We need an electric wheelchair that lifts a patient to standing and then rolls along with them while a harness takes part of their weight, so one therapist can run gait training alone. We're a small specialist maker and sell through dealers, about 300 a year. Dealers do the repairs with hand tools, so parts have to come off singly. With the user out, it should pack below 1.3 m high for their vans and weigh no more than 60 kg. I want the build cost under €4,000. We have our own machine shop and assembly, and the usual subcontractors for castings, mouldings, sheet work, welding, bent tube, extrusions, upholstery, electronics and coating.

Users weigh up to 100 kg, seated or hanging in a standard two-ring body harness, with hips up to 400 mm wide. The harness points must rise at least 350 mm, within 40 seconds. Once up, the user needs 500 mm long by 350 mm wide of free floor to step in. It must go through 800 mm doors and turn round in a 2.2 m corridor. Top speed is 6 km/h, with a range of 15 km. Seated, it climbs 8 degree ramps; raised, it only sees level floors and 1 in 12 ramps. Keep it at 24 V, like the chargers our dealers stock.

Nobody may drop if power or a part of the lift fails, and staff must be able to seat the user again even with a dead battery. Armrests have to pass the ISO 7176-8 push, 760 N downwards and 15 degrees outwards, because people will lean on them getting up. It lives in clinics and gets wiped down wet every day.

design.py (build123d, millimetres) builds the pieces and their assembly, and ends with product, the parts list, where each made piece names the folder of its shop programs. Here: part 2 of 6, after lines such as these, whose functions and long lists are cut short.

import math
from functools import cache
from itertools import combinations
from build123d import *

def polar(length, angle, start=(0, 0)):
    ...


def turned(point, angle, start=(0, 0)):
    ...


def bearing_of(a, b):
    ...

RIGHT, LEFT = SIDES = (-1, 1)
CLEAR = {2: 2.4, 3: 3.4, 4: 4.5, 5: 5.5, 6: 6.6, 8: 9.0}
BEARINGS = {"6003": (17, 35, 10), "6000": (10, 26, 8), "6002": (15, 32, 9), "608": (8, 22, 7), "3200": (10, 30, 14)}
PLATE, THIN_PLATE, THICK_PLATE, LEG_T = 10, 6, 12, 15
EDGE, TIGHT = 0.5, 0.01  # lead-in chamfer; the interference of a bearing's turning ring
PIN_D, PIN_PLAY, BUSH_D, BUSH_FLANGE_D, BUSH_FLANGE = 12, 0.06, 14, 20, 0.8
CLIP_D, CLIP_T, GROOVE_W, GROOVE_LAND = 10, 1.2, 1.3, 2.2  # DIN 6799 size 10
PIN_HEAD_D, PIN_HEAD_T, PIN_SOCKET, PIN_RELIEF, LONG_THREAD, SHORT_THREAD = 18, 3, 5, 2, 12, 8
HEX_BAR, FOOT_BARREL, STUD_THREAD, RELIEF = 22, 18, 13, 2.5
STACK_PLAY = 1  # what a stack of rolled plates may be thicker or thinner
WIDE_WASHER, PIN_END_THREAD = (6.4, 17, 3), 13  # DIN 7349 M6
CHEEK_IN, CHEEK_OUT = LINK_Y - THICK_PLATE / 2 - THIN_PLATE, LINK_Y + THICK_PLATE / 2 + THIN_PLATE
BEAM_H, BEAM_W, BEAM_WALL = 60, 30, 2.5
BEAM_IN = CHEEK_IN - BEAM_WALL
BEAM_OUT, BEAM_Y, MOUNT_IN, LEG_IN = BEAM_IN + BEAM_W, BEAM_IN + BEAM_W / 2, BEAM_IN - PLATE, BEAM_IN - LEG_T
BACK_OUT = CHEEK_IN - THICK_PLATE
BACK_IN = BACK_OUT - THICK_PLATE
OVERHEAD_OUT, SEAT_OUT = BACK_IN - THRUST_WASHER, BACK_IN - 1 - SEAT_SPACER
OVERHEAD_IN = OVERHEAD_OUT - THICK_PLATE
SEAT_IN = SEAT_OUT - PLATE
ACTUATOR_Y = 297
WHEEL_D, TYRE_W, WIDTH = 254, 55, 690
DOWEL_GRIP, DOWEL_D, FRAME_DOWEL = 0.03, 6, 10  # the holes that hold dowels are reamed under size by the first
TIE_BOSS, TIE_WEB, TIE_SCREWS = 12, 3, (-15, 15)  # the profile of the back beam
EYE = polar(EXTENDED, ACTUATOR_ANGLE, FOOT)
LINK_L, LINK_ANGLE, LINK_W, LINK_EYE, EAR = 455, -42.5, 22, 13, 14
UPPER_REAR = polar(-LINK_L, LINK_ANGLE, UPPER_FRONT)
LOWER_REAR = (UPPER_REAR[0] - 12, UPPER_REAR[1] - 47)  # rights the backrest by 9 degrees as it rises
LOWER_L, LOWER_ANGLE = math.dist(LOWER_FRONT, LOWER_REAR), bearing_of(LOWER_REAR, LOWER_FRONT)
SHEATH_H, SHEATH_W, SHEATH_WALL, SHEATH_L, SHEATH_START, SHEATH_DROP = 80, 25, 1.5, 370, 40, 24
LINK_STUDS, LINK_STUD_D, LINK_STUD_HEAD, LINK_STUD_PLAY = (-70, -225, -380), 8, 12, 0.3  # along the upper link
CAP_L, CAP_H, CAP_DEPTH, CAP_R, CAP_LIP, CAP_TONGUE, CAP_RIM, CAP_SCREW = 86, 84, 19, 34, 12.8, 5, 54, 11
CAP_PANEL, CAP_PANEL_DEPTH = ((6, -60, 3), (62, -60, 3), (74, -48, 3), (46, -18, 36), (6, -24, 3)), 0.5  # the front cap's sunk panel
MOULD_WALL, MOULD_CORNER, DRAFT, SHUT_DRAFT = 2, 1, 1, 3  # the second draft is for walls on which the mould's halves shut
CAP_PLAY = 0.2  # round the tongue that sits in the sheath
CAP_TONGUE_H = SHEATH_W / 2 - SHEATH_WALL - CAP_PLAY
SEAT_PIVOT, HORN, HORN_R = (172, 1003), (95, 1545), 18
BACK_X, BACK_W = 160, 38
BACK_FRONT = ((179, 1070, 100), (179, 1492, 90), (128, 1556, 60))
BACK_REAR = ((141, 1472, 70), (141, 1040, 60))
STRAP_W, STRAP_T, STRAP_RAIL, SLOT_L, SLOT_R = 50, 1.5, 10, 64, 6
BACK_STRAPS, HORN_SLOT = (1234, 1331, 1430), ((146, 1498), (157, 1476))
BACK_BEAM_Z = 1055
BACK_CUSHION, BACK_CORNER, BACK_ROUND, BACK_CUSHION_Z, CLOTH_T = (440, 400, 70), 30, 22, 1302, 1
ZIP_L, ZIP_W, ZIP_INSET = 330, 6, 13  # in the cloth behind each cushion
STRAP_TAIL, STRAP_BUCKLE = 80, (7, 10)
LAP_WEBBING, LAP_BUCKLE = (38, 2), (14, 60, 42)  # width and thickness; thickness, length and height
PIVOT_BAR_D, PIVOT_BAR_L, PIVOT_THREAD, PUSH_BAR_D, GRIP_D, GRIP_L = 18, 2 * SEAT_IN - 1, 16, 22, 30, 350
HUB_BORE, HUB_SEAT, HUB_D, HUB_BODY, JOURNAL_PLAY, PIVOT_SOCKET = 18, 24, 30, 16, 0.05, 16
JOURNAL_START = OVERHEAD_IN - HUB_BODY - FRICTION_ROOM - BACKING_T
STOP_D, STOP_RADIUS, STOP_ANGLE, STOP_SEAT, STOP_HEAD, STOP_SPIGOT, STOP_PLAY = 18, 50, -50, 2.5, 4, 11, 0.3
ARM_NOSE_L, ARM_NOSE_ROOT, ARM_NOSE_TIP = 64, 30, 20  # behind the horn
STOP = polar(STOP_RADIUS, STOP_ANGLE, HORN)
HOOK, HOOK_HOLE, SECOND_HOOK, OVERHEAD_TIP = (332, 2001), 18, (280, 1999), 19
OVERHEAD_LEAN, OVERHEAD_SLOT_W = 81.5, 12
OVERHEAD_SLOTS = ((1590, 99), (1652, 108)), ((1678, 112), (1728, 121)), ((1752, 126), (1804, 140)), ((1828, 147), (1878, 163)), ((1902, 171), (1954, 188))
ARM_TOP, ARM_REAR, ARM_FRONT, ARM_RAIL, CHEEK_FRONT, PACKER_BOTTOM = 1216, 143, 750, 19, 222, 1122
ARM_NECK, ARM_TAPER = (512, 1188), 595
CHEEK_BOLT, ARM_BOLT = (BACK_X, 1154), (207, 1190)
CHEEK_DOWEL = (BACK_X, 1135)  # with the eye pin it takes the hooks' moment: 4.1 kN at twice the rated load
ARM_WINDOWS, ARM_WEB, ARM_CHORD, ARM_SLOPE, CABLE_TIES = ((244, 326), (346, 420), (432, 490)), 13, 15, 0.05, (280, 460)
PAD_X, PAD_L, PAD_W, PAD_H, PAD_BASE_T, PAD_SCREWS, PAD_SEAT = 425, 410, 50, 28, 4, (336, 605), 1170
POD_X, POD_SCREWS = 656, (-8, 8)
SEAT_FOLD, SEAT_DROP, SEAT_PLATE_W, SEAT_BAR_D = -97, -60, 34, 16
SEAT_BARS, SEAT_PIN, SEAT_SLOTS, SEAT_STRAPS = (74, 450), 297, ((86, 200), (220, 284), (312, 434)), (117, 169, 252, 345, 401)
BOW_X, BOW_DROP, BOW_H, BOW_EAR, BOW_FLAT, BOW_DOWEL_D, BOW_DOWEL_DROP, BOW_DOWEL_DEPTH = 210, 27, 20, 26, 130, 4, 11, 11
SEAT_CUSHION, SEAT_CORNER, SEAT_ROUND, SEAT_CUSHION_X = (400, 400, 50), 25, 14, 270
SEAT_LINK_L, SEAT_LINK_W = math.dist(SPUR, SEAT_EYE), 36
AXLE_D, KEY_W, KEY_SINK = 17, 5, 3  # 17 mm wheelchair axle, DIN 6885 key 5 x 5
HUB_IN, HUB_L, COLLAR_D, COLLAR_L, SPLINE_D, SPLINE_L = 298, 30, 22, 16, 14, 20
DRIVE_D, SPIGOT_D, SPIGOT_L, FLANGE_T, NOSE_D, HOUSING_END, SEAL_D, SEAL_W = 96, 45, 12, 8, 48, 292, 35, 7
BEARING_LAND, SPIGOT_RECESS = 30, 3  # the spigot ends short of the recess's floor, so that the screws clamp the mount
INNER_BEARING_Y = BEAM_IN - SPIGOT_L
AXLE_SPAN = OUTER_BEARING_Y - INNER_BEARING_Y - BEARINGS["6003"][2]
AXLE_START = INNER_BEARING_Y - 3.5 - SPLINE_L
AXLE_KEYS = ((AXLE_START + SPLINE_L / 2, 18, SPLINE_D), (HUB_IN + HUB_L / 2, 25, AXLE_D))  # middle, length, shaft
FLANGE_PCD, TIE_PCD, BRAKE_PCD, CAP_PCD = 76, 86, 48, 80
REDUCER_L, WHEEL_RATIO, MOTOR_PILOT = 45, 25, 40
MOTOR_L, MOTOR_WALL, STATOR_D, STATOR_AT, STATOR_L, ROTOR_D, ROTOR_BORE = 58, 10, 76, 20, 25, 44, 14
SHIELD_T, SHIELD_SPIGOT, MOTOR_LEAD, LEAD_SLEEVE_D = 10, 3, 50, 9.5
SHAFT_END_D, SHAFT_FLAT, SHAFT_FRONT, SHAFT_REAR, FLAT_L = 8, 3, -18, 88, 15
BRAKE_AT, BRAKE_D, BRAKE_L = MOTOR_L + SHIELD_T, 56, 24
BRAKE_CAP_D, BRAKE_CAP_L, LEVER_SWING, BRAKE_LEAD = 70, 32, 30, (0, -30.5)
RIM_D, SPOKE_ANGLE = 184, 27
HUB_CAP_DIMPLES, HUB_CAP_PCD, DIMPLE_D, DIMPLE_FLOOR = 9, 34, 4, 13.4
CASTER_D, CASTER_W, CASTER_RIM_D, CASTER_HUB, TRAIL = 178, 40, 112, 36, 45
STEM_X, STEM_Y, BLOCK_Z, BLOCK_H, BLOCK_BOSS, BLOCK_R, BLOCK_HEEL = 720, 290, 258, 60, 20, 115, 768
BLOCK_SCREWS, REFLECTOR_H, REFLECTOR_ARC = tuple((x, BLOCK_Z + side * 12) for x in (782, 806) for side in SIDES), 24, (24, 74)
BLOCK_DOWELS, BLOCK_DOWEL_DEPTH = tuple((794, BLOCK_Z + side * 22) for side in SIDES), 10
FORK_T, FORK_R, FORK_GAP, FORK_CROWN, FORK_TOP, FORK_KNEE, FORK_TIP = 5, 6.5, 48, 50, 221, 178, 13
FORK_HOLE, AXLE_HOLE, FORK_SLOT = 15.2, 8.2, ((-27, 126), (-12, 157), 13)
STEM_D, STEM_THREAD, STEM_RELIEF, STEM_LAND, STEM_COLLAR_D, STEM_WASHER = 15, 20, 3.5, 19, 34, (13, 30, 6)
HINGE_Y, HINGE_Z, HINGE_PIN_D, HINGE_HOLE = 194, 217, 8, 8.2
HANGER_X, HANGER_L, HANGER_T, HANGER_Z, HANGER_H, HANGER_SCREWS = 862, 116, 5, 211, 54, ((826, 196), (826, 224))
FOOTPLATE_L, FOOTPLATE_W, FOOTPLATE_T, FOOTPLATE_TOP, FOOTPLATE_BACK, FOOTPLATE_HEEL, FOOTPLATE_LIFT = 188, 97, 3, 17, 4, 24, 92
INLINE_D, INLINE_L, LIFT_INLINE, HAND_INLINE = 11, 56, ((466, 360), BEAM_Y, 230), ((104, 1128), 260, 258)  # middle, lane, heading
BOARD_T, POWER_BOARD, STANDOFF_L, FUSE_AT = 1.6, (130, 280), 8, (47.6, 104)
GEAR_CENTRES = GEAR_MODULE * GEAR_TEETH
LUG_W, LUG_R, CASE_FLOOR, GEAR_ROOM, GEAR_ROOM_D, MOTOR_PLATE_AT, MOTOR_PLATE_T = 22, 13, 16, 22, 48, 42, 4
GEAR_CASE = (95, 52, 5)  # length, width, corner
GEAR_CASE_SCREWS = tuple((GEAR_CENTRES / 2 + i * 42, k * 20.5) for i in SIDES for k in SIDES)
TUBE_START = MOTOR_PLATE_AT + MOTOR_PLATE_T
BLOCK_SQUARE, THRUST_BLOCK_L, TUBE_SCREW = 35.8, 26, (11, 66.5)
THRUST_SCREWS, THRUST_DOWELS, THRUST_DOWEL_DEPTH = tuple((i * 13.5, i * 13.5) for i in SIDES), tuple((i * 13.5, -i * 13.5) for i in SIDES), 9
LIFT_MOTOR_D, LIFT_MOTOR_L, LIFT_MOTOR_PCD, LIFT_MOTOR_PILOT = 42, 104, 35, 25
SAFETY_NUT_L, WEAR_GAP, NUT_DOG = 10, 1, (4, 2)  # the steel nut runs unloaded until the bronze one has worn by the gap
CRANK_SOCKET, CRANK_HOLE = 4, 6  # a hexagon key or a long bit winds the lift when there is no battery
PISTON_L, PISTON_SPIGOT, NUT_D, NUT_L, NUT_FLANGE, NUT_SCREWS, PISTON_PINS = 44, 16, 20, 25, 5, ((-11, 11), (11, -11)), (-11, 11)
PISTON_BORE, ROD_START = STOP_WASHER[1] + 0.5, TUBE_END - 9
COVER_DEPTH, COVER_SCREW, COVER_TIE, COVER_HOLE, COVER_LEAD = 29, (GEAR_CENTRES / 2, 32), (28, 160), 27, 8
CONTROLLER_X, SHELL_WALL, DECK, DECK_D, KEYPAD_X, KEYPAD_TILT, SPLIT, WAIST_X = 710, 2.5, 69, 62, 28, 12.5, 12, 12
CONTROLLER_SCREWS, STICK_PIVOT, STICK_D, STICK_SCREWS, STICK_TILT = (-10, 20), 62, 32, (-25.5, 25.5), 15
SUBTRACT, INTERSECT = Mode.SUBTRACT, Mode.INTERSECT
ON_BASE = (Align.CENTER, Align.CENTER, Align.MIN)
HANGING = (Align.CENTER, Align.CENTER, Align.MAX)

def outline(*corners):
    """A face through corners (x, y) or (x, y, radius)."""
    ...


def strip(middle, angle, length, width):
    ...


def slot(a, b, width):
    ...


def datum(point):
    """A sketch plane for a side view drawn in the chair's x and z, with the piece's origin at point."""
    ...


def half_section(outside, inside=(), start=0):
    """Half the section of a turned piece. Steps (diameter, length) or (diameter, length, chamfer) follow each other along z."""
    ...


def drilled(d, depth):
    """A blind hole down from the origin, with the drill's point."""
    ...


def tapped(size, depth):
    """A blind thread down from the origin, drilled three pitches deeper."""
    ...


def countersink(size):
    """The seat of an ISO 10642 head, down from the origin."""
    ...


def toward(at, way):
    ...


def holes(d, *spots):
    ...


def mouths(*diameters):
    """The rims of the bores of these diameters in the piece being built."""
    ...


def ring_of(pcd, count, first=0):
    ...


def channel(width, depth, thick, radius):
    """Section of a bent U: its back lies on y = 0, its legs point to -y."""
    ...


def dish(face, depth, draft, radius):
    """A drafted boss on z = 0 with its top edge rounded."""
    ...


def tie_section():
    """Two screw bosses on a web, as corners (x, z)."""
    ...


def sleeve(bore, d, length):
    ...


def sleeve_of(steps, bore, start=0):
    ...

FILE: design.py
@cache
def make_inline_plug():
    """A plug in its socket, both moulded on their leads."""
    half = [(7, 8, 0.8), (INLINE_D - 1.5, 6, 0.6), (INLINE_D, INLINE_L / 2 - 14.5, 0.6)]
    with BuildPart() as part:
        revolve(half_section([*half, (INLINE_D - 2, 1), *half[::-1]], start=-INLINE_L / 2), Axis.Z)
    return part.part


# ---------------------------------------------------------------- wheel drives

def key_outline(length):
    return slot((0, KEY_W / 2 - length / 2), (0, length / 2 - KEY_W / 2), KEY_W)


def keyed_bore(d):
    """A hub's bore, with its keyway toward +x."""
    return Face(Wire.make_circle(d / 2)).fuse(strip(((d / 2 + 2.3) / 2, 0), 0, d / 2 + 2.3, KEY_W)).face()


def flatted_bore(play=0.0):
    return Face(Wire.make_circle(SHAFT_END_D / 2 + play)).cut(strip((SHAFT_FLAT + play + 5, 0), 0, 10, 20)).face()


def axle_steps():
    groove = 1.1  # DIN 471 17 x 1
    return [(SPLINE_D, SPLINE_L, EDGE), (AXLE_D + TIGHT, INNER_BEARING_Y - AXLE_START - SPLINE_L - groove, 0.3), (16.2, groove),
            (AXLE_D + TIGHT, HUB_IN - COLLAR_L - INNER_BEARING_Y), (COLLAR_D, COLLAR_L, EDGE), (AXLE_D - 0.02, HUB_L - 0.5, EDGE)]


@cache
def make_axle():
    with BuildPart() as part:
        revolve(half_section(axle_steps()), Axis.Z)
        with Locations((0, 0, sum(step[1] for step in axle_steps()))):
            add(tapped(6, 16), mode=SUBTRACT)
        for middle, length, d in AXLE_KEYS:
            extrude(Plane(origin=(d / 2 - KEY_SINK, 0, middle - AXLE_START), x_dir=(0, 1, 0), z_dir=(1, 0, 0)) * key_outline(length), KEY_W, mode=SUBTRACT)
    return part.part


@cache
def make_key(length):
    with BuildPart() as part:
        extrude(Plane.YZ * key_outline(length), KEY_W)
    return part.part


@cache
def make_circlip():
    with BuildPart() as part:
        with BuildSketch():
            with Locations((-0.4, 0)):
                Circle(10.1)
            add(holes(4.4, (10, 3.4), (10, -3.4)))
            add(holes(16.2, (0, 0)) + holes(1.7, (10.2, 3.4), (10.2, -3.4)) + [strip((10, 0), 0, 8, 2.4)], mode=SUBTRACT)
        extrude(amount=1)
    return part.part


@cache
def make_axle_housing():
    (_, seat, width), length = BEARINGS["6003"], HOUSING_END - INNER_BEARING_Y
    with BuildPart() as part:
        revolve(half_section([(SPIGOT_D - 0.04, SPIGOT_L, EDGE), (DRIVE_D, FLANGE_T, EDGE), (NOSE_D, length - SPIGOT_L - FLANGE_T, 1)],
                             [(seat, width, EDGE), (BEARING_LAND, AXLE_SPAN), (seat, length - width - AXLE_SPAN, EDGE)]), Axis.Z)
        with PolarLocations(FLANGE_PCD / 2, 4, 45):
            Hole(CLEAR[6] / 2)
    return part.part


@cache
def make_axle_sleeve():
    return sleeve(17.2, 22, AXLE_SPAN)


@cache
def make_lip_seal():
    a, b = COLLAR_D / 2, SEAL_D / 2 + 0.1
    with BuildPart() as part:
        revolve(Plane.XZ * outline((b, 0), (b, SEAL_W), (a + 0.5, SEAL_W), (a, 2), (a + 1, 1), (a + 1.8, SEAL_W - 1.5), (b - 1.2, SEAL_W - 1.5), (b - 1.2, 0)), Axis.Z)
    return part.part


@cache
def make_reducer():
    with BuildPart() as part:
        revolve(half_section([(DRIVE_D, REDUCER_L, 1)], [(MOTOR_PILOT, 2), (18.2, 15), (30.2, REDUCER_L - 17 - SPIGOT_RECESS), (SPIGOT_D, SPIGOT_RECESS)]), Axis.Z)
        with Locations((0, 0, REDUCER_L)), PolarLocations(FLANGE_PCD / 2, 4, 45):
            Hole(3, 15)
        with PolarLocations(TIE_PCD / 2, 4, 45):
            Hole(2, 15)
    return part.part


@cache
def make_reducer_output():
    with BuildPart() as part:
        with BuildSketch():
            Circle(15)
            add(keyed_bore(SPLINE_D), mode=SUBTRACT)
        extrude(amount=SPLINE_L - 0.5)
    return part.part


@cache
def make_reducer_input():
    with BuildPart() as part:
        with BuildSketch():
            Circle(9)
            add(flatted_bore(0.01), mode=SUBTRACT)
        extrude(amount=FLAT_L + 0.5)
    return part.part


@cache
def make_motor_housing():
    _, seat, width = BEARINGS["6000"]
    with BuildPart() as part:
        revolve(half_section([(MOTOR_PILOT - 0.04, 2, EDGE), (DRIVE_D, MOTOR_L, 1)],
                             [(22, 2 + MOTOR_WALL - width), (seat, width, EDGE), (STATOR_D - 4, STATOR_AT - MOTOR_WALL), (STATOR_D, MOTOR_L - STATOR_AT, EDGE)], -2), Axis.Z)
        with PolarLocations(TIE_PCD / 2, 4, 45):
            Hole(CLEAR[4] / 2)
        with Locations(toward((0, DRIVE_D / 2, MOTOR_LEAD), (0, 1, 0))):
            Cylinder(LEAD_SLEEVE_D / 2, 12, align=HANGING, mode=SUBTRACT)
    return part.part


@cache
def make_end_shield():
    _, seat, width = BEARINGS["6000"]
    with BuildPart() as part:
        revolve(half_section([(STATOR_D - 0.04, SHIELD_SPIGOT, EDGE), (DRIVE_D, SHIELD_T, 1)],
                             [(seat, width + 1, EDGE), (21, SHIELD_SPIGOT + SHIELD_T - width - 1)], -SHIELD_SPIGOT), Axis.Z)
        with PolarLocations(TIE_PCD / 2, 4, 45):
            Hole(CLEAR[4] / 2)
        with Locations((0, 0, SHIELD_T)), Locations(*ring_of(BRAKE_PCD, 3), *ring_of(CAP_PCD, 2)):
            add(tapped(3, 7), mode=SUBTRACT)
        with Locations(BRAKE_LEAD):
            Hole(2)
    return part.part


@cache
def make_stator():
    bore, coil = ROTOR_D / 2 + 0.5, 7
    with BuildPart() as part:
        with BuildSketch():
            Circle(STATOR_D / 2)
            Circle(bore, mode=SUBTRACT)
        extrude(amount=STATOR_L)
        with Locations((0, 0, STATOR_L / 2)), PolarLocations(bore + 6, 12, 15):  # twelve coils
            Box(8, 11, STATOR_L + 2 * coil)
        with Locations((0, 0, STATOR_L + coil)):  # board with three Hall sensors
            add(sleeve(40, 62, BOARD_T))
    return part.part


@cache
def make_rotor():
    with BuildPart() as part:
        add(sleeve(ROTOR_BORE, ROTOR_D, STATOR_L))
        with PolarLocations(ROTOR_D / 2, 10):  # gaps between ten magnets
            Box(5, 1.5, STATOR_L, align=ON_BASE, mode=SUBTRACT)
    return part.part


@cache
def make_rotor_shaft():
    journal, _, width = BEARINGS["6000"]
    front, rear = MOTOR_WALL - width, MOTOR_L - SHIELD_SPIGOT
    with BuildPart() as part:
        revolve(half_section([(SHAFT_END_D, front - SHAFT_FRONT, EDGE), (journal + TIGHT, width, 0.3), (ROTOR_BORE, STATOR_AT - MOTOR_WALL - 4), (18, 4, 0.3),
                              (ROTOR_BORE + 0.04, STATOR_L), (ROTOR_BORE - 1, rear - STATOR_AT - STATOR_L), (journal + TIGHT, width, 0.3),
                              (SHAFT_END_D, SHAFT_REAR - rear - width, EDGE)], start=SHAFT_FRONT), Axis.Z)
        with Locations((SHAFT_FLAT + 2, 0, SHAFT_FRONT), (SHAFT_FLAT + 2, 0, SHAFT_REAR - FLAT_L)):
            Box(4, 10, FLAT_L, align=ON_BASE, mode=SUBTRACT)
    return part.part


@cache
def make_wave_washer():  # 1.3 high when free, it sits in 1
    r, t, bow = 12.8, 0.3, 1
    with BuildPart() as part:
        with BuildSketch(Plane.XZ):
            with BuildLine():
                under = ThreePointArc((-r, -t / 2), (0, bow - t / 2), (r, -t / 2))
                over = ThreePointArc((-r, t / 2), (0, bow + t / 2), (r, t / 2))
                Line(under @ 0, over @ 0), Line(under @ 1, over @ 1)
            make_face()
        extrude(amount=r, both=True)
        add(Pos(0, 0, -1) * sleeve(21.5, 2 * r - 0.1, 4), mode=INTERSECT)
    return part.part


@cache
def make_brake():
    with BuildPart() as part:
        revolve(half_section([(BRAKE_D, BRAKE_L, EDGE)], [(20, 6), (41, 6), (16.2, BRAKE_L - 12)]), Axis.Z)
        with PolarLocations(BRAKE_PCD / 2, 3):
            Hole(CLEAR[3] / 2)
    return part.part


@cache
def make_brake_disc():
    with BuildPart() as part:
        revolve(half_section([(40, 5.6), (16, 8)], start=6.2), Axis.Z)
        extrude(flatted_bore(0.01), BRAKE_L, mode=SUBTRACT)
    return part.part


@cache
def make_brake_lever():
    """Points along +x."""
    with BuildPart() as part:
        with BuildSketch(Plane.XY.offset(1)):
            Circle(BRAKE_D / 2 + 1)
            add(strip((24, 0), 0, 44, 6))
            Circle(BRAKE_D / 2 + 0.1, mode=SUBTRACT)
        extrude(amount=5)
        with BuildSketch(Plane.XZ):
            add(outline((38, 1), (46, 1, 2), (58, 22, 4), (50, 28, 4), (38, 14, 3)))
        extrude(amount=3, both=True)
    return part.part


def brake_cap_form():
    """The cap as its mould's cavity sees it: filled."""
    with BuildPart() as part:
        add(dish(holes(BRAKE_CAP_D, (0, 0))[0], BRAKE_CAP_L, SHUT_DRAFT, 5))
        add(dish(slot(*ring_of(CAP_PCD, 2), 10), 3, SHUT_DRAFT, 0))
    return part.part


def lever_notch(middle):
    """Leaves the lever its swing on both sides of middle."""
    a, b = middle - LEVER_SWING / 2, middle + LEVER_SWING / 2
    return outline(turned((20, -3.1), a), turned((40, -3.1), a), turned((40, 3.1), b), turned((20, 3.1), b))


@cache
def make_brake_cap():
    with BuildPart() as part:
        add(brake_cap_form())
        add(dish(holes(BRAKE_CAP_D - 2 * MOULD_WALL, (0, 0))[0], BRAKE_CAP_L - MOULD_WALL, SHUT_DRAFT, 3), mode=SUBTRACT)
        add(dish(lever_notch(90), 6.5, DRAFT, 0), mode=SUBTRACT)
        with Locations(*ring_of(CAP_PCD, 2)):
            Hole(CLEAR[3] / 2)
    return part.part


@cache
def make_rear_rim():
    """z = 0 is the tyre's middle; the keyway points to +x."""
    w, r, hub = TYRE_W / 2 - 3, RIM_D / 2, HUB_IN - (WIDTH - TYRE_W) / 2
    with BuildPart() as part:
        revolve(Plane.XZ * outline((r, -w), (r, 3 - w), (r - 6, 3 - w), (r - 6, w - 3), (r, w - 3), (r, w, 1.5), (r - 10, w, 2), (r - 10, w - 14), (r - 9, w - 15), (r - 9, -w)), Axis.Z)
        revolve(Plane.XZ * outline((0, hub), (17, hub), (19, hub + HUB_L - 5), (32, hub + HUB_L - 5), (32, w, 2), (22, w), (22, hub + HUB_L + 2.6),
                                   (22.5, hub + HUB_L + 2), (22.5, hub + HUB_L), (0, hub + HUB_L)), Axis.Z)
        with BuildSketch(Plane.XY.offset(w - 14)):
            add([outline(*(turned((x, side * y), k * 120) for x, y in ((26, 8), (r - 8, 14), (r - 10, 22), (24, 16)))) for k in range(3) for side in SIDES])
        extrude(amount=13)
        extrude(keyed_bore(AXLE_D), TYRE_W, both=True, mode=SUBTRACT)
    return part.part


@cache
def make_wheel_disc():
    with BuildPart() as part:
        with BuildSketch(Plane.XY.offset(TYRE_W / 2 - 20)):
            Circle(RIM_D / 2 - 9)
            Circle(32, mode=SUBTRACT)
            with PolarLocations(62, 3, 60):
                SlotOverall(40, 8, rotation=90, mode=SUBTRACT)
        extrude(amount=2)
    return part.part


@cache
def make_rear_tyre():  # the tread is a row of slanted sipes on each shoulder
    w, r, rim = TYRE_W / 2, WHEEL_D / 2, RIM_D / 2
    with BuildPart() as part:
        revolve(Plane.XZ * outline((rim - 6, 6 - w), (rim, 6 - w), (rim, 3 - w), (rim + 10, -w, 20), (r, -w, 18), (r, w, 18), (rim + 10, w, 20), (rim, w - 3), (rim, w - 6), (rim - 6, w - 6)), Axis.Z)
        sipe = Solid.make_box(20, 3, 19, Plane(origin=(-10, -1.5, -9.5)))
        add([Rot(0, 0, 9 * k) * Pos(r + 4.2, 0, side * 18) * Rot(0, -side * 28, 0) * Rot(side * 25, 0, 0) * sipe for k in range(40) for side in SIDES], mode=SUBTRACT)
    return part.part


@cache
def make_hub_cap():
    with BuildPart() as part:
        revolve(Plane.XZ * outline((21.8, 0), (22.4, 1.5), (22.4, 2), (21.9, 2.6), (21.9, 14, 2), (0, 16), (0, 14), (20, 12), (20, 0)), Axis.Z)
        with BuildSketch(Plane.XY.offset(DIMPLE_FLOOR)):
            with PolarLocations(HUB_CAP_PCD / 2, HUB_CAP_DIMPLES):
                Circle(DIMPLE_D / 2)
        extrude(amount=DIMPLE_D, mode=SUBTRACT)
    return part.part


# ---------------------------------------------------------------- casters and footplates

BLOCK_CENTRE = (0, BLOCK_BOSS - BLOCK_R)
BLOCK_FACE = BEAM_IN - STEM_Y


def block_outline():
    """Seen from above, for the left side, about the stem."""
    nose = math.degrees(math.asin((BLOCK_FACE + 4 - BLOCK_CENTRE[1]) / BLOCK_R))
    toe, heel = polar(BLOCK_R, nose, BLOCK_CENTRE), (BLOCK_HEEL - STEM_X, BLOCK_FACE)
    waist = bearing_of((0, 0), heel) - math.degrees(math.acos(BLOCK_BOSS / math.hypot(*heel)))
    return Face(Wire([Edge.make_line(heel, (toe[0], BLOCK_FACE)), Edge.make_line((toe[0], BLOCK_FACE), toe),
                      Edge.make_three_point_arc(toe, polar(BLOCK_R, 60, BLOCK_CENTRE), (0, BLOCK_BOSS)),
                      Edge.make_three_point_arc((0, BLOCK_BOSS), (-BLOCK_BOSS, 0), polar(BLOCK_BOSS, waist)), Edge.make_line(polar(BLOCK_BOSS, waist), heel)]))


def seats(d, width, length):
    """Half the section of a bore with a bearing seat at each end."""
    end = [(0, length / 2), (d / 2 + EDGE, length / 2), (d / 2, length / 2 - EDGE), (d / 2, length / 2 - width), (d / 2 - 2, length / 2 - width)]
    return Plane.XZ * outline(*end, *((r, -z) for r, z in end[::-1]))


BLOCK_POCKET = ((27, 8, 7), (76, -14, 7), (46, -40, 7), (20, -20, 7))


@cache
def make_caster_block():
    """Alike above and below, so that it serves both sides."""
    _, seat, width = BEARINGS["6002"]
    with BuildPart() as part:
        extrude(block_outline(), BLOCK_H / 2, both=True)
        revolve(seats(seat - TIGHT, width, BLOCK_H), Axis.Z, mode=SUBTRACT)
        extrude(outline(*BLOCK_POCKET), BLOCK_H / 2, both=True, mode=SUBTRACT)
        with Locations(*(toward((x - STEM_X, BLOCK_FACE, z - BLOCK_Z), (0, -1, 0)) for x, z in BLOCK_SCREWS)):
            add(tapped(8, 17), mode=SUBTRACT)
        with Locations(*(toward((x - STEM_X, BLOCK_FACE, z - BLOCK_Z), (0, -1, 0)) for x, z in BLOCK_DOWELS)):
            add(drilled(DOWEL_D, BLOCK_DOWEL_DEPTH), mode=SUBTRACT)
    return part.part


@cache
def make_reflector():
    with BuildPart() as part:
        with Locations(BLOCK_CENTRE):
            add(Pos(0, 0, -REFLECTOR_H / 2) * sleeve(2 * BLOCK_R, 2 * BLOCK_R + 4, REFLECTOR_H))
        middle, half = sum(REFLECTOR_ARC) / 2, BLOCK_R * math.sin(math.radians(REFLECTOR_ARC[1] - REFLECTOR_ARC[0]) / 2)
        with BuildSketch(Plane(origin=BLOCK_CENTRE, x_dir=polar(1, middle + 90), z_dir=polar(1, middle))):
            RectangleRounded(2 * half, REFLECTOR_H - 0.2, 9)
        extrude(amount=2 * BLOCK_R, mode=INTERSECT)
    return part.part


def fork_side():
    """A fork leg in x and z, about the stem and the floor."""
    axle, c = (-TRAIL, CASTER_D / 2), FORK_CROWN / 2
    with BuildSketch(mode=Mode.PRIVATE) as leg:
        add([outline((c, FORK_TOP), (-c, FORK_TOP), (-c, FORK_KNEE, 30), polar(FORK_TIP, 160, axle), polar(FORK_TIP, -32, axle), (c, FORK_KNEE, 30)), *holes(2 * FORK_TIP, axle)])
        add([slot(*FORK_SLOT), *holes(AXLE_HOLE, axle)], mode=SUBTRACT)
    return leg.face()


@cache
def make_caster_fork():
    with BuildPart() as part:
        extrude(Plane.YZ * Pos(0, FORK_TOP) * channel(FORK_GAP + 2 * FORK_T, FORK_TOP, FORK_T, FORK_R), 100, both=True)
        extrude(Plane.XZ * fork_side(), FORK_GAP, both=True, mode=INTERSECT)
        with Locations((0, 0, FORK_TOP)):
            Hole(FORK_HOLE / 2, 2 * FORK_T)
    return part.part


STEM_STEPS = [(12, STEM_THREAD, 1), (9.4, STEM_RELIEF), (STEM_D, BLOCK_Z + BLOCK_H / 2 - FORK_TOP + FORK_T - STACK_PLAY, 0.3), (STEM_LAND, 1), (HEX_BAR, 6)]


def hex_pin(steps, end_thread=0):
    """Turned from hexagon bar: the step of the bar's own size keeps its flats for a spanner. end_thread: the depth of an M6 in its upper end."""
    with BuildPart() as part:
        revolve(half_section([(HEX_BAR + 4, step[1], 2) if step[0] == HEX_BAR else step for step in steps]), Axis.Z)
        with BuildSketch():
            RegularPolygon(HEX_BAR / 2, 6, major_radius=False)
        extrude(amount=sum(step[1] for step in steps), mode=INTERSECT)
        if end_thread:
            add(Pos(0, 0, sum(step[1] for step in steps)) * tapped(6, end_thread), mode=SUBTRACT)
    return part.part


@cache
def make_caster_stem():
    return hex_pin(STEM_STEPS)


@cache
def make_stem_sleeve():
    return sleeve(FORK_HOLE, STEM_LAND, BLOCK_H - 2 * BEARINGS["6002"][2])


@cache
def make_stem_collar():
    return sleeve_of([(STEM_COLLAR_D, BLOCK_Z - BLOCK_H / 2 - FORK_TOP - 1, EDGE), (STEM_LAND, 1)], FORK_HOLE)


@cache
def make_hub_sleeve():
    return sleeve(8.2, 12, CASTER_HUB - 2 * BEARINGS["608"][2])


@cache
def make_hub_collar():
    return sleeve(8.2, 12, (FORK_GAP - CASTER_HUB) / 2)


@cache
def make_caster_rim():
    r, w, (_, seat, width) = CASTER_RIM_D / 2, CASTER_HUB / 2, BEARINGS["608"]
    with BuildPart() as part:
        revolve(Plane.XZ * outline((r, -w, 1), (r, 3 - w), (r - 5, 3 - w), (r - 5, w - 3), (r, w - 3), (r, w, 1), (r - 9, w - 2), (r - 9, 2 - w)), Axis.Z)
        with BuildSketch():
            Circle(24)
            add([outline(*(turned((x, side * y), k * 120 - 90) for x, y in ((20, 2), (r - 7, 6), (r - 9, 13), (18, 11)))) for k in range(3) for side in SIDES])
        extrude(amount=w - 5, both=True)
        Cylinder(16, CASTER_HUB)
        revolve(seats(seat - TIGHT, width, CASTER_HUB), Axis.Z, mode=SUBTRACT)
    return part.part


@cache
def make_caster_tyre():
    r, rim, w, bead = CASTER_D / 2, CASTER_RIM_D / 2, CASTER_W / 2, CASTER_HUB / 2 - 3
    with BuildPart() as part:
        revolve(Plane.XZ * outline((rim - 5, -bead), (rim, -bead), (rim, -w, 2), (r, -w, 16), (r, w, 16), (rim, w, 2), (rim, bead), (rim - 5, bead)), Axis.Z)
        with PolarLocations(66, 28):
            Hole(2.5)
        with PolarLocations(77.5, 28, 180 / 28):
            Hole(3)
    return part.part


def hanger_ear():
    """In y from the hinge pin outward, and z."""
    wall, low, high = LEG_IN - HINGE_Y, HANGER_Z - HANGER_H / 2 - HINGE_Z, HANGER_Z + HANGER_H / 2 - HINGE_Z
    return outline((wall, low), (wall, high), (wall - 14, high), (-13, 10, 8), (-13, -10, 8), (wall - 14, low)).cut(*holes(HINGE_HOLE, (0, 0))).face()


def hanger(side):
    """Origin on the hinge's axis; the back lies toward side."""
    wall = LEG_IN - HINGE_Y
    with BuildPart() as part:
        extrude(Pos(0, wall) * channel(HANGER_L, 60, HANGER_T, HANGER_T), HANGER_H, both=True)
        extrude(Plane.YZ * hanger_ear(), HANGER_L, both=True, mode=INTERSECT)
        with Locations(*(toward((x - HANGER_X, wall, z - HINGE_Z), (0, 1, 0)) for x, z in HANGER_SCREWS)):
            Hole(CLEAR[6] / 2, 2 * HANGER_T)
        if side == RIGHT:
            mirror(about=Plane.XZ, mode=Mode.REPLACE)
    return part.part


@cache
def make_right_hanger():
    return hanger(RIGHT)


@cache
def make_left_hanger():
    return hanger(LEFT)


def footplate_side():
    """A flange in y and z about the hinge pin. Its heel bears on the hanger's back."""
    heel, bend = LEG_IN - HANGER_T - HINGE_Y, FOOTPLATE_TOP - 2 * FOOTPLATE_T
    return outline((FOOTPLATE_BACK, FOOTPLATE_TOP), (-FOOTPLATE_L, FOOTPLATE_TOP), (-FOOTPLATE_L, -4, 6), (-20, -16, 30), (heel, -FOOTPLATE_HEEL - 4, 2), (heel, 6 - FOOTPLATE_HEEL, 2),
                   (11, 0, 10), (FOOTPLATE_BACK, bend)).cut(*holes(HINGE_HOLE, (0, 0))).face()


FOOTPLATE_SLOTS = [((x, -30), (x, 20 - FOOTPLATE_L), 5) for x in (-28, -14, 0, 14, 28)]


@cache
def make_footplate():  # bent from sheet, with slots for its ribbed tread
    with BuildPart() as part:
        extrude(Plane.XZ * Pos(0, FOOTPLATE_TOP) * channel(FOOTPLATE_W, 60, FOOTPLATE_T, FOOTPLATE_T), FOOTPLATE_L, both=True)
        extrude(Plane.YZ * footplate_side(), FOOTPLATE_W, both=True, mode=INTERSECT)
        extrude(Sketch([slot(*s) for s in FOOTPLATE_SLOTS]), FOOTPLATE_TOP, mode=SUBTRACT)
    return part.part


@cache
def make_footplate_pin():
    """Bright bar with a groove at each end."""
    end = [(HINGE_PIN_D, 2.5, EDGE), (6, 0.8)]
    with BuildPart() as part:
        revolve(half_section([*end, (HINGE_PIN_D, HANGER_L + 0.3), *end[::-1]], start=-HANGER_L / 2 - 3.45), Axis.Z)
    return part.part


# ---------------------------------------------------------------- lift arms

SHEATH_END = SHEATH_START + SHEATH_L
CAP_SCREWS = (CAP_SCREW - SHEATH_START, -SHEATH_END - CAP_SCREW - 4)  # along the upper link


def balance_link(length, tapped_at=(), studs_at=()):
    """From its front eye along -x."""
    with BuildPart() as part:
        with BuildSketch():
            add([slot((-length, 0), (0, 0), LINK_W), *holes(2 * LINK_EYE, (0, 0), (-length, 0))])
            add(holes(BUSH_D, (0, 0), (-length, 0)) + holes(4, *((x, 0) for x in tapped_at)) + holes(LINK_STUD_D, *((x, 0) for x in studs_at)), mode=SUBTRACT)
        extrude(amount=PLATE)
        chamfer(mouths(BUSH_D), EDGE)
    return part.part


@cache
def make_upper_link():
    return balance_link(LINK_L, CAP_SCREWS, LINK_STUDS)

@cache
def make_link_stud():  # reaches across the sheath, which so keeps the upper link from buckling
    reach = SHEATH_W / 2 - SHEATH_WALL - LINK_STUD_PLAY
    with BuildPart() as part:
        revolve(half_section([(LINK_STUD_D + 0.04, reach + PLATE / 2, 1), (LINK_STUD_HEAD, reach - PLATE / 2, EDGE)], start=-reach), Axis.Z)
    return part.part


@cache
def make_lower_link():
    return balance_link(LOWER_L)


@cache
def make_sheath():
    with BuildPart() as part:
        with BuildSketch(Plane.YZ):
            RectangleRounded(SHEATH_H, SHEATH_W, SHEATH_WALL)
            Rectangle(SHEATH_H - 2 * SHEATH_WALL, SHEATH_W - 2 * SHEATH_WALL, mode=SUBTRACT)
        extrude(amount=SHEATH_L)
    return part.part


def cap_outline(way, less=0.0):
    """A cap starts at the sheath's end and points along way * x. y = 0 is the upper link's centre line."""
    top, bottom = CAP_H / 2 - SHEATH_DROP - less, less - CAP_H / 2 - SHEATH_DROP
    return outline((way * less, bottom, 5 - less), (way * (CAP_L - less), bottom, CAP_R - less), (way * (CAP_L - less), top, CAP_R - less), (way * less, top, 5 - less))


def cap_screw_x(way):
    return CAP_SCREWS[0] + SHEATH_START if way > 0 else CAP_SCREWS[1] + SHEATH_END


def cap_tongue(way, less, reach):
    tongue = dish(strip((way * (4 - CAP_TONGUE) / 2, -SHEATH_DROP), 0, CAP_TONGUE + 4 + reach, SHEATH_H - 2 * (SHEATH_WALL + CAP_PLAY + less)),
                  CAP_TONGUE_H - less, SHUT_DRAFT, 0)
    return tongue.fillet(MOULD_CORNER + MOULD_WALL - less, tongue.faces().sort_by(Axis.Z)[-1].edges().filter_by(Axis.X))


def screw_well(at, top, floor, head):
    """Takes a screw's head down to floor."""
    return Solid.make_cone(head / 2, head / 2 + (top - floor) * math.tan(math.radians(DRAFT)), top - floor, Plane(origin=(*at, floor)))


def boss(at, bottom, top, d):
    return Solid.make_cone(d / 2, d / 2 + (top - bottom) * math.tan(math.radians(DRAFT)), top - bottom, Plane(origin=(*at, bottom)))


def cap_form(way):
    """The cap as its mould's cavity sees it: filled."""
    with BuildPart() as part:
        shell, tongue = dish(cap_outline(way), CAP_DEPTH, SHUT_DRAFT, 3), cap_tongue(way, 0, 0)
        add([shell, tongue])
        fillet([edge for edge in new_edges(shell, tongue, combined=part.part) if edge.center().Z > 1], MOULD_CORNER)
        add(screw_well((cap_screw_x(way), 0), CAP_DEPTH, PLATE / 2 + MOULD_WALL, 8.2), mode=SUBTRACT)
        if way > 0:
            with BuildSketch(Plane.XY.offset(CAP_DEPTH)):
                add(outline(*CAP_PANEL))
            extrude(amount=-CAP_PANEL_DEPTH, taper=45, mode=SUBTRACT)
    return part.part


def arm_cap(way, hand):
    """Half a cap. The front one is open below for the post, the rear one above for the cheeks."""
    screw = (cap_screw_x(way), 0)
    edge = lambda x, y: (way * x, -SHEATH_DROP + way * y)
    opening = outline(edge(5, -60), edge(120, -60), edge(120, 60), edge(CAP_RIM + 20, 60), edge(CAP_RIM - 14, 26), edge(5, 26))
    with BuildPart() as part:
        add(cap_form(way))
        add([dish(cap_outline(way, MOULD_WALL), CAP_DEPTH - MOULD_WALL, SHUT_DRAFT, 1), cap_tongue(way, MOULD_WALL, 3), dish(opening, CAP_LIP, DRAFT, 0)], mode=SUBTRACT)
        add(boss(screw, PLATE / 2, CAP_DEPTH - 1, 11.4))
        add(screw_well(screw, CAP_DEPTH, PLATE / 2 + MOULD_WALL, 8.2), mode=SUBTRACT)
        with Locations(screw):
            Hole(CLEAR[4] / 2)
        if hand == LEFT:
            mirror(about=Plane.XY, mode=Mode.REPLACE)
    return part.part


@cache
def make_front_cap_right():
    return arm_cap(1, RIGHT)


@cache
def make_front_cap_left():
    return arm_cap(1, LEFT)


@cache
def make_rear_cap_right():
    return arm_cap(-1, RIGHT)


@cache
def make_rear_cap_left():
    return arm_cap(-1, LEFT)


@cache
def make_link_pin():
    d = PIN_D - PIN_PLAY
    with BuildPart() as part:
        revolve(half_section([(16, 2, EDGE), (d, CHEEK_OUT - CHEEK_IN + STACK_PLAY), (CLIP_D, GROOVE_W), (d, GROOVE_LAND, 0.3)], start=-2), Axis.Z)
    return part.part


LONG_SHANK, SHORT_SHANK = BACK_OUT - PIVOT_BAR_L / 2, LEG_IN - SEAT_OUT


def pivot_screw(shank, thread_length):
    """A shoulder screw; its head bears at z = 0."""
    with BuildPart() as part:
        revolve(half_section([(8, thread_length, 0.8), (6.2, PIN_RELIEF), (PIN_D - PIN_PLAY, shank, 0.3), (PIN_HEAD_D, PIN_HEAD_T, 0.8)], start=-shank - PIN_RELIEF - thread_length), Axis.Z)
        with Locations((0, 0, PIN_HEAD_T)):
            add(drilled(PIN_SOCKET, 6), mode=SUBTRACT)
        with BuildSketch(Plane.XY.offset(PIN_HEAD_T)):
            RegularPolygon(PIN_SOCKET / 2, 6, major_radius=False)
        extrude(amount=-4, mode=SUBTRACT)
    return part.part


@cache
def make_long_pivot_screw():
    return pivot_screw(LONG_SHANK, LONG_THREAD)


@cache
def make_short_pivot_screw():
    return pivot_screw(SHORT_SHANK, SHORT_THREAD)


@cache
def make_bush(length):
    return sleeve_of([(BUSH_D + 0.04, length - BUSH_FLANGE, 0), (BUSH_FLANGE_D, BUSH_FLANGE)], PIN_D, BUSH_FLANGE - length)


# ---------------------------------------------------------------- backrest, armrests, overhead arms

STRAP_SLOT_W = BACK_W - 2 * STRAP_RAIL - 2


@cache
def make_back_plate():
    edge = outline(polar(HORN_R, 10, SEAT_PIVOT), *BACK_FRONT, polar(HORN_R, 78, HORN), polar(HORN_R, 225, HORN), *BACK_REAR, polar(HORN_R, 200, SEAT_PIVOT))
    with BuildPart() as part:
        with BuildSketch(datum(SEAT_PIVOT)):
            add([edge, *holes(2 * HORN_R, HORN, SEAT_PIVOT)])
            with Locations(*((BACK_X - 1, z) for z in BACK_STRAPS)):
                RectangleRounded(STRAP_SLOT_W, SLOT_L, SLOT_R, mode=SUBTRACT)
            add(slot(*HORN_SLOT, 14), mode=SUBTRACT)
            add(holes(PIN_D, HORN, SEAT_PIVOT, EYE, STOP) + holes(CLEAR[8], CHEEK_BOLT) + holes(CLEAR[6], *((BACK_X, BACK_BEAM_Z + z) for z in TIE_SCREWS)), mode=SUBTRACT)
            add(holes(FRAME_DOWEL - DOWEL_GRIP, CHEEK_DOWEL), mode=SUBTRACT)
        extrude(amount=THICK_PLATE)
        chamfer(mouths(PIN_D), EDGE)
    return part.part


@cache
def make_back_beam():
    with BuildPart() as part:
        with BuildSketch(Plane.XZ):
            add(outline(*tie_section()))
        extrude(amount=BACK_IN, both=True)
        with Locations(*(toward((0, side * BACK_IN, z), (0, side, 0)) for side in SIDES for z in TIE_SCREWS)):
            add(tapped(6, 18), mode=SUBTRACT)
    return part.part


def round_bar(d, length, thread, depth):
    with BuildPart() as part:
        Cylinder(d / 2, length)
        with Locations(*(toward((0, 0, side * length / 2), (0, 0, side)) for side in SIDES)):
            add(tapped(thread, depth), mode=SUBTRACT)
    return part.part


@cache
def make_pivot_bar():
    return round_bar(PIVOT_BAR_D, PIVOT_BAR_L, 8, PIVOT_THREAD)


@cache
def make_push_bar():
    """Clamped between the back plates by the pivot screws, whose shanks centre it; the overhead arms turn on its journals"""
    journal, socket = (HUB_BORE - JOURNAL_PLAY, BACK_IN - JOURNAL_START, EDGE), (PIN_D, PIVOT_SOCKET, EDGE)
    with BuildPart() as part:
        revolve(half_section([journal, (PUSH_BAR_D, 2 * JOURNAL_START), journal], [socket, (0, 2 * (BACK_IN - PIVOT_SOCKET)), socket], -BACK_IN), Axis.Z)
        with Locations(*(toward((0, 0, side * (BACK_IN - PIVOT_SOCKET)), (0, 0, side)) for side in SIDES)):
            add(tapped(8, PIVOT_THREAD), mode=SUBTRACT)
    return part.part


@cache
def make_overhead_hub():
    return sleeve_of([(HUB_D, HUB_BODY, EDGE), (HUB_SEAT + 0.04, THICK_PLATE - 0.5, EDGE)], HUB_BORE, -HUB_BODY)


@cache
def make_seat_bar():
    return round_bar(SEAT_BAR_D, 2 * SEAT_IN, 6, 18)


@cache
def make_grip():
    return sleeve_of([(GRIP_D, GRIP_L, 2)], PUSH_BAR_D - 0.6, -GRIP_L / 2)


STOP_STEPS = [(HEX_BAR, STOP_HEAD), (STOP_D, BACK_IN - OVERHEAD_IN + STOP_PLAY), (PIN_D - 0.02, STOP_SPIGOT, EDGE)]


@cache
def make_stop_pin():  # its spigot sits in a reamed hole and carries the load; the screw only keeps it there
    return hex_pin(STOP_STEPS, PIN_END_THREAD)


@cache
def make_cheek():
    edge = outline(polar(EAR, -14, LOWER_REAR), (*polar(EAR + 0.1, -7, UPPER_REAR), EAR), (204, 1135, 60), (CHEEK_FRONT, 1176, 20), (CHEEK_FRONT, ARM_TOP, 4), (ARM_REAR, ARM_TOP, 10),
                   (ARM_REAR, PACKER_BOTTOM, 60), polar(EAR, 196, LOWER_REAR))
    with BuildPart() as part:
        with BuildSketch(datum(EYE)):
            add([edge, *holes(2 * EAR, LOWER_REAR)])
            add(holes(PIN_D, UPPER_REAR, LOWER_REAR, EYE) + holes(FRAME_DOWEL, CHEEK_DOWEL) + holes(CLEAR[8], CHEEK_BOLT, ARM_BOLT), mode=SUBTRACT)
        extrude(amount=THIN_PLATE)
        chamfer(mouths(PIN_D), EDGE)
    return part.part


@cache
def make_cheek_packer():
    with BuildPart() as part:
        with BuildSketch(datum(EYE)):
            add(slot(CHEEK_DOWEL, EYE, 30))
            add(holes(PIN_D, EYE) + holes(FRAME_DOWEL, CHEEK_DOWEL) + holes(CLEAR[8], CHEEK_BOLT), mode=SUBTRACT)
        extrude(amount=THICK_PLATE)
        chamfer(mouths(PIN_D), EDGE)
    return part.part


ARM_UNDER = ARM_TOP - ARM_RAIL
ARM_SCREWS = (*PAD_SCREWS, *(POD_X + x for x in POD_SCREWS), *(CONTROLLER_X + x for x in CONTROLLER_SCREWS))
ARM_SUNK_SCREWS = ARM_SCREWS[1:4]  # sunk, so that fingers keep 25 mm of room over the lift arm


def arm_lower(x):
    return PAD_SEAT + (x - PAD_SCREWS[0]) * ARM_SLOPE


@cache
def make_armrest():
    seat = [(PAD_SCREWS[0] + x, PAD_SEAT if abs(x) < 10 else arm_lower(PAD_SCREWS[0] + x)) for x in (-12, -6, 6, 12)]  # a flat for the long screw's head
    with BuildPart() as part:
        with BuildSketch(datum(EYE)):
            add(outline((ARM_REAR, PACKER_BOTTOM, 6), (180, PACKER_BOTTOM, 10), (200, arm_lower(200), 12), *seat, (498, arm_lower(498), 12), (*ARM_NECK, 30), (ARM_TAPER, ARM_UNDER, 60),
                        (ARM_FRONT, ARM_UNDER, 5), (ARM_FRONT, ARM_TOP, 2), (ARM_REAR, ARM_TOP, 10)))
            add([outline((a, arm_lower(a) + ARM_WEB, 5), (b, arm_lower(b) + ARM_WEB, 5), (b, ARM_TOP - ARM_CHORD, 5), (a, ARM_TOP - ARM_CHORD, 5)) for a, b in ARM_WINDOWS], mode=SUBTRACT)
            add(holes(PIN_D, EYE) + holes(FRAME_DOWEL, CHEEK_DOWEL) + holes(CLEAR[8], CHEEK_BOLT, ARM_BOLT), mode=SUBTRACT)
        extrude(amount=THICK_PLATE)
        with Locations(*(toward((x - EYE[0], ARM_TOP - EYE[1], THICK_PLATE / 2), (0, 1, 0)) for x in ARM_SCREWS)):
            Hole(CLEAR[4] / 2)
        with Locations(*(toward((x - EYE[0], ARM_UNDER - EYE[1], THICK_PLATE / 2), (0, -1, 0)) for x in ARM_SUNK_SCREWS)):
            add(countersink(4), mode=SUBTRACT)
        chamfer(mouths(PIN_D), EDGE)
    return part.part


@cache
def make_pad_base():
    with BuildPart() as part:
        with BuildSketch():
            RectangleRounded(PAD_L - 6, PAD_W - 6, 12)
            add(holes(4, *((x - PAD_X, 0) for x in PAD_SCREWS)), mode=SUBTRACT)
            with GridLocations(128, 24, 3, 2):
                SlotOverall(120, 10, mode=SUBTRACT)
        extrude(amount=PAD_BASE_T)
    return part.part


def cushion_form(length, width, thick, corner, edge):
    with BuildPart() as part:
        add(dish(outline(*((i * length / 2, k * width / 2, corner) for i, k in ((-1, -1), (1, -1), (1, 1), (-1, 1)))), thick, 2, edge))
    return part.part


def pad_form():
    return cushion_form(PAD_L, PAD_W, PAD_H, 16, 12)


@cache
def make_pad():
    with BuildPart() as part:
        add(pad_form())
        add([dish(face, 3, SHUT_DRAFT, 0) for face in holes(8, *((x - PAD_X, 0) for x in PAD_SCREWS))], mode=SUBTRACT)
    return part.part


def foam_core(size, corner, edge):
    return cushion_form(size[0] - 2 * CLOTH_T, size[1] - 2 * CLOTH_T, size[2] - CLOTH_T, corner - CLOTH_T, edge - CLOTH_T)


def cover(size, corner, edge):
    with BuildPart() as part:
        add(cushion_form(*size, corner, edge))
        add(foam_core(size, corner, edge), mode=SUBTRACT)
    return part.part


@cache
def make_back_cushion():
    return foam_core(BACK_CUSHION, BACK_CORNER, BACK_ROUND)


@cache
def make_seat_cushion():
    return foam_core(SEAT_CUSHION, SEAT_CORNER, SEAT_ROUND)


@cache
def make_back_cover():
    return cover(BACK_CUSHION, BACK_CORNER, BACK_ROUND)


@cache
def make_seat_cover():
    return cover(SEAT_CUSHION, SEAT_CORNER, SEAT_ROUND)


BACK_ZIP, SEAT_ZIP = (BACK_CUSHION[0] / 2 - ZIP_INSET, 0), (ZIP_INSET - SEAT_CUSHION[0] / 2, 0)


def cloth(length, width, corner, zip_at):
    """The hidden side of a cover; the foam comes out through its zip."""
    with BuildPart() as part:
        with BuildSketch():
            RectangleRounded(length, width, corner)
            with Locations(zip_at):
                SlotOverall(ZIP_L, ZIP_W, rotation=90, mode=SUBTRACT)
        extrude(amount=CLOTH_T)
    return part.part


@cache
def make_back_cloth():
    return cloth(*BACK_CUSHION[:2], BACK_CORNER, BACK_ZIP)


@cache
def make_seat_cloth():
    return cloth(*SEAT_CUSHION[:2], SEAT_CORNER, SEAT_ZIP)


@cache
def make_zip():
    with BuildPart() as part:
        with BuildSketch():
            SlotOverall(ZIP_L, ZIP_W, rotation=90)
        extrude(amount=CLOTH_T)
        with Locations((0, ZIP_L / 2 - 15)):  # its slider
            Box(ZIP_W, 18, 2, align=HANGING)
    return part.part


@cache
def make_strap(outer):
    """A flat loop round two rails whose outer faces lie at y = +-outer."""
    with BuildPart() as part:
        with BuildSketch():
            RectangleRounded(STRAP_RAIL + 2 * STRAP_T, 2 * (outer + STRAP_T), STRAP_T)
            Rectangle(STRAP_RAIL, 2 * outer, mode=SUBTRACT)
            back = -STRAP_RAIL / 2 - STRAP_T
            with Locations((back, 0)):  # the tail, turned back through its buckle
                Rectangle(STRAP_T, STRAP_TAIL, align=(Align.MAX, Align.CENTER))
            with Locations((back - STRAP_BUCKLE[0] / 2 + STRAP_T, STRAP_TAIL / 2)):
                RectangleRounded(*STRAP_BUCKLE, 2)
        extrude(amount=STRAP_W / 2, both=True)
    return part.part


@cache
def make_lap_belt():
    """Looped round both ends of the back beam, whose middle is the origin; the back plates shut the loops in. Out of use it is buckled in front of the beam, its slack folded in three."""
    (width, t), (thick, length, high) = LAP_WEBBING, LAP_BUCKLE
    w, h, reach = TIE_BOSS / 2, TIE_SCREWS[1] + TIE_BOSS / 2, BACK_IN - 0.1
    with BuildPart() as part:
        with Locations(*((0, side * (reach - width / 2), 0) for side in SIDES)):
            Box(2 * (w + t), width, 2 * (h + t))
        with Locations((w + 1.5 * t, 0, 0)):
            Box(3 * t, 2 * reach, width)
        with BuildSketch(Plane.YZ.offset(w)):
            RectangleRounded(length, high, 6)
        extrude(amount=thick)
        Box(2 * w, 2 * BACK_IN, 2 * h, mode=SUBTRACT)
    return part.part


@cache
def make_overhead_arm():
    heel = polar(HORN_R, OVERHEAD_LEAN + 90, HORN)
    under, on_nose = STOP_D / 2 - STOP_SEAT, lambda along, over, r: (*turned((along, over), STOP_ANGLE, HORN), r)
    nose = [on_nose(-3, ARM_NOSE_ROOT, 40), on_nose(STOP_RADIUS - 10, ARM_NOSE_ROOT, 30), on_nose(ARM_NOSE_L, ARM_NOSE_TIP, 5), on_nose(ARM_NOSE_L, under, 3), on_nose(34, under, 15)]
    edge = outline(heel, (*polar(205, OVERHEAD_LEAN, heel), 1200), (188, 2012, 50), polar(OVERHEAD_TIP, 93, HOOK), polar(OVERHEAD_TIP, -87, HOOK), (222, 1976, 22),
                   (146, 1745, 1200), *nose, polar(HORN_R, STOP_ANGLE - 48, HORN))
    with BuildPart() as part:
        with BuildSketch(datum(HORN)):
            add([edge, *holes(2 * HORN_R, HORN), *holes(2 * OVERHEAD_TIP, HOOK)])
            add([slot(a[::-1], b[::-1], OVERHEAD_SLOT_W) for a, b in OVERHEAD_SLOTS], mode=SUBTRACT)
            add(holes(HUB_SEAT, HORN) + holes(HOOK_HOLE, HOOK, SECOND_HOOK) + holes(STOP_D, STOP), mode=SUBTRACT)
        extrude(amount=THICK_PLATE)
        chamfer(mouths(HUB_SEAT), EDGE)
    return part.part


# ---------------------------------------------------------------- seat

@cache
def make_seat_plate():
    w, knee, front = SEAT_PLATE_W / 2, (SEAT_BARS[0], SEAT_DROP), (SEAT_BARS[-1], SEAT_DROP)
    way = bearing_of((0, 0), knee)
    shift = w * math.tan(math.radians(-way / 2))
    with BuildPart() as part:
        with BuildSketch():
            add(outline(polar(w, way - 90), (knee[0] - shift, SEAT_DROP - w, 30), (front[0], SEAT_DROP - w), (front[0], SEAT_DROP + w), (knee[0] + shift, SEAT_DROP + w, 12), polar(w, way + 90)))
            add(holes(2 * w, (0, 0), front))
            add(slot(polar(28, way), polar(72, way), 14), mode=SUBTRACT)
            for a, b in SEAT_SLOTS:
                with Locations(((a + b) / 2, SEAT_DROP)):
                    RectangleRounded(b - a, SEAT_PLATE_W - 2 * STRAP_RAIL, SLOT_R, mode=SUBTRACT)
            add(holes(BUSH_D, (0, 0)) + holes(CLEAR[6], *((x, SEAT_DROP) for x in (*SEAT_BARS, BOW_X))) + holes(8, (SEAT_PIN, SEAT_DROP)), mode=SUBTRACT)
            add(holes(BOW_DOWEL_D, (BOW_X, SEAT_DROP - BOW_DOWEL_DROP)), mode=SUBTRACT)
        extrude(amount=PLATE)
        chamfer(mouths(BUSH_D), EDGE)
    return part.part


@cache
def make_seat_bow():
    """x runs across the seat, and y up from its screws; a dowel under each screw keeps it from turning."""
    top, foot = SEAT_BAR_D / 2, -SEAT_PLATE_W / 2
    half = [(BOW_FLAT + 8, -BOW_DROP - BOW_H, 50), (SEAT_IN - 14, foot, 12), (SEAT_IN, foot, 0), (SEAT_IN, top, 0), (SEAT_IN - BOW_EAR, top, 10), (BOW_FLAT, -BOW_DROP, 30)]
    with BuildPart() as part:
        with BuildSketch():
            add(outline(*half, *((-x, y, r) for x, y, r in half[::-1])))
        extrude(amount=THICK_PLATE)
        with Locations(*(toward((side * SEAT_IN, 0, THICK_PLATE / 2), (side, 0, 0)) for side in SIDES)):
            add(tapped(6, 18), mode=SUBTRACT)
        with Locations(*(toward((side * SEAT_IN, -BOW_DOWEL_DROP, THICK_PLATE / 2), (side, 0, 0)) for side in SIDES)):
            add(drilled(BOW_DOWEL_D - DOWEL_GRIP, BOW_DOWEL_DEPTH), mode=SUBTRACT)
    return part.part


@cache
def make_seat_link():
    middle = SEAT_LINK_L / 2
    with BuildPart() as part:
        with BuildSketch():
            add(slot((0, 0), (SEAT_LINK_L, 0), SEAT_LINK_W))
            add([slot((middle + side * 16, 0), (middle + side * (middle - 28), 0), 17) for side in SIDES], mode=SUBTRACT)
            add(holes(BUSH_D, (0, 0), (SEAT_LINK_L, 0)), mode=SUBTRACT)
        extrude(amount=THIN_PLATE)
        chamfer(mouths(BUSH_D), EDGE)
    return part.part


# ---------------------------------------------------------------- lift actuator

LUG_FACE = LUG_W / 2 + BUSH_FLANGE + 0.2
MOTOR_AXIS = (GEAR_CENTRES, 0)
LIFT_MOTOR_SCREWS = [(GEAR_CENTRES + x, y) for x, y in ring_of(LIFT_MOTOR_PCD, 4, 45)]
PISTON_AT = ROD_START - PISTON_L
NUT_ROOM = NUT_L + WEAR_GAP + SAFETY_NUT_L + WEAR_GAP
SCREW_END = PISTON_AT + NUT_ROOM - WEAR_GAP


def stud_steps(shank, hexagon):
    """An actuator pin: thread, relief, shank through the frame, hexagon, journal."""
    return [(10, STUD_THREAD, 1), (8, RELIEF), *shank, (HEX_BAR, ACTUATOR_Y - LUG_FACE - hexagon), (PIN_D - PIN_PLAY, 2 * LUG_FACE, EDGE)]


# The foot pin's barrel runs through the beam and bears on its inner wall, so that the nut can't crush it
FOOT_STUD = stud_steps([(PIN_D - PIN_PLAY, BEAM_WALL - 0.3, 0.3), (FOOT_BARREL - PIN_PLAY, BEAM_W - BEAM_WALL + 0.5, EDGE)], BEAM_OUT + 0.5)
EYE_STUD = stud_steps([(PIN_D - PIN_PLAY, CHEEK_OUT - BACK_IN - 2 * STACK_PLAY, 0.3)], CHEEK_OUT)


@cache
def make_foot_pin():
    return hex_pin(FOOT_STUD, PIN_END_THREAD)


@cache
def make_eye_pin():
    return hex_pin(EYE_STUD, PIN_END_THREAD)


def gear_case_outline():
    length, width, corner = GEAR_CASE
    return outline(*((GEAR_CENTRES / 2 + i * length / 2, k * width / 2, corner) for i, k in ((-1, -1), (1, -1), (1, 1), (-1, 1))))


def gear_room():
    with BuildSketch(mode=Mode.PRIVATE) as room:
        add(holes(GEAR_ROOM_D, (0, 0), MOTOR_AXIS))
        fillet(room.vertices().filter_by(lambda v: abs(v.X - GEAR_CENTRES / 2) < 0.1), 3)
    return room.face()


def lug_outline():
    return outline((-LUG_R, -LUG_W / 2), (LUG_R, -LUG_W / 2), (LUG_R, LUG_W / 2), (-LUG_R, LUG_W / 2))


@cache
def make_gear_case():
    with BuildPart() as part:
        extrude(Pos(0, 0, CASE_FLOOR) * gear_case_outline(), MOTOR_PLATE_AT - CASE_FLOOR)
        extrude(Pos(0, 0, -LUG_R) * lug_outline(), CASE_FLOOR + LUG_R)
        extrude(Pos(0, 0, GEAR_ROOM) * gear_room(), MOTOR_PLATE_AT, mode=SUBTRACT)
        with Locations(*GEAR_CASE_SCREWS):
            Hole(CLEAR[4] / 2)
        with Locations(MOTOR_AXIS):
            Hole(CRANK_HOLE / 2)
        with Locations(toward((0, 0, 0), (0, 1, 0))):
            Hole(BUSH_D / 2)
        with Locations(*(toward((COVER_SCREW[0], side * GEAR_CASE[1] / 2, COVER_SCREW[1]), (0, side, 0)) for side in SIDES)):
            add(tapped(4, 8), mode=SUBTRACT)
        chamfer(mouths(BUSH_D), EDGE)
    return part.part


@cache
def make_motor_plate():
    with BuildPart() as part:
        with BuildSketch():
            add(gear_case_outline())
            add(holes(24, (0, 0)) + holes(4, *GEAR_CASE_SCREWS) + holes(CLEAR[4], *THRUST_SCREWS, *LIFT_MOTOR_SCREWS), mode=SUBTRACT)
            add(holes(LIFT_MOTOR_PILOT, MOTOR_AXIS) + holes(3 - DOWEL_GRIP, *THRUST_DOWELS), mode=SUBTRACT)  # reamed: they set the gears' centres
        extrude(amount=MOTOR_PLATE_T)
    return part.part


def square(size, radius):
    return outline(*((i * size / 2, k * size / 2, radius) for i, k in ((-1, -1), (1, -1), (1, 1), (-1, 1))))


@cache
def make_thrust_block():
    _, seat, width = BEARINGS["3200"]
    with BuildPart() as part:
        extrude(square(BLOCK_SQUARE, 1.5), THRUST_BLOCK_L)
        revolve(half_section([(seat, width), (24, 2), (16, THRUST_BLOCK_L - width - 2)]), Axis.Z, mode=SUBTRACT)
        chamfer(min(mouths(seat), key=lambda rim: rim.arc_center.Z), EDGE)
        with Locations(*(toward((*at, 0), (0, 0, -1)) for at in THRUST_SCREWS)):
            add(tapped(4, 10), mode=SUBTRACT)
        with Locations(*(toward((*at, 0), (0, 0, -1)) for at in THRUST_DOWELS)):
            add(drilled(3, THRUST_DOWEL_DEPTH), mode=SUBTRACT)
        with Locations(*(toward((TUBE_SCREW[0], side * BLOCK_SQUARE / 2, TUBE_SCREW[1] - TUBE_START), (0, side, 0)) for side in SIDES)):
            add(tapped(4, 9), mode=SUBTRACT)
    return part.part
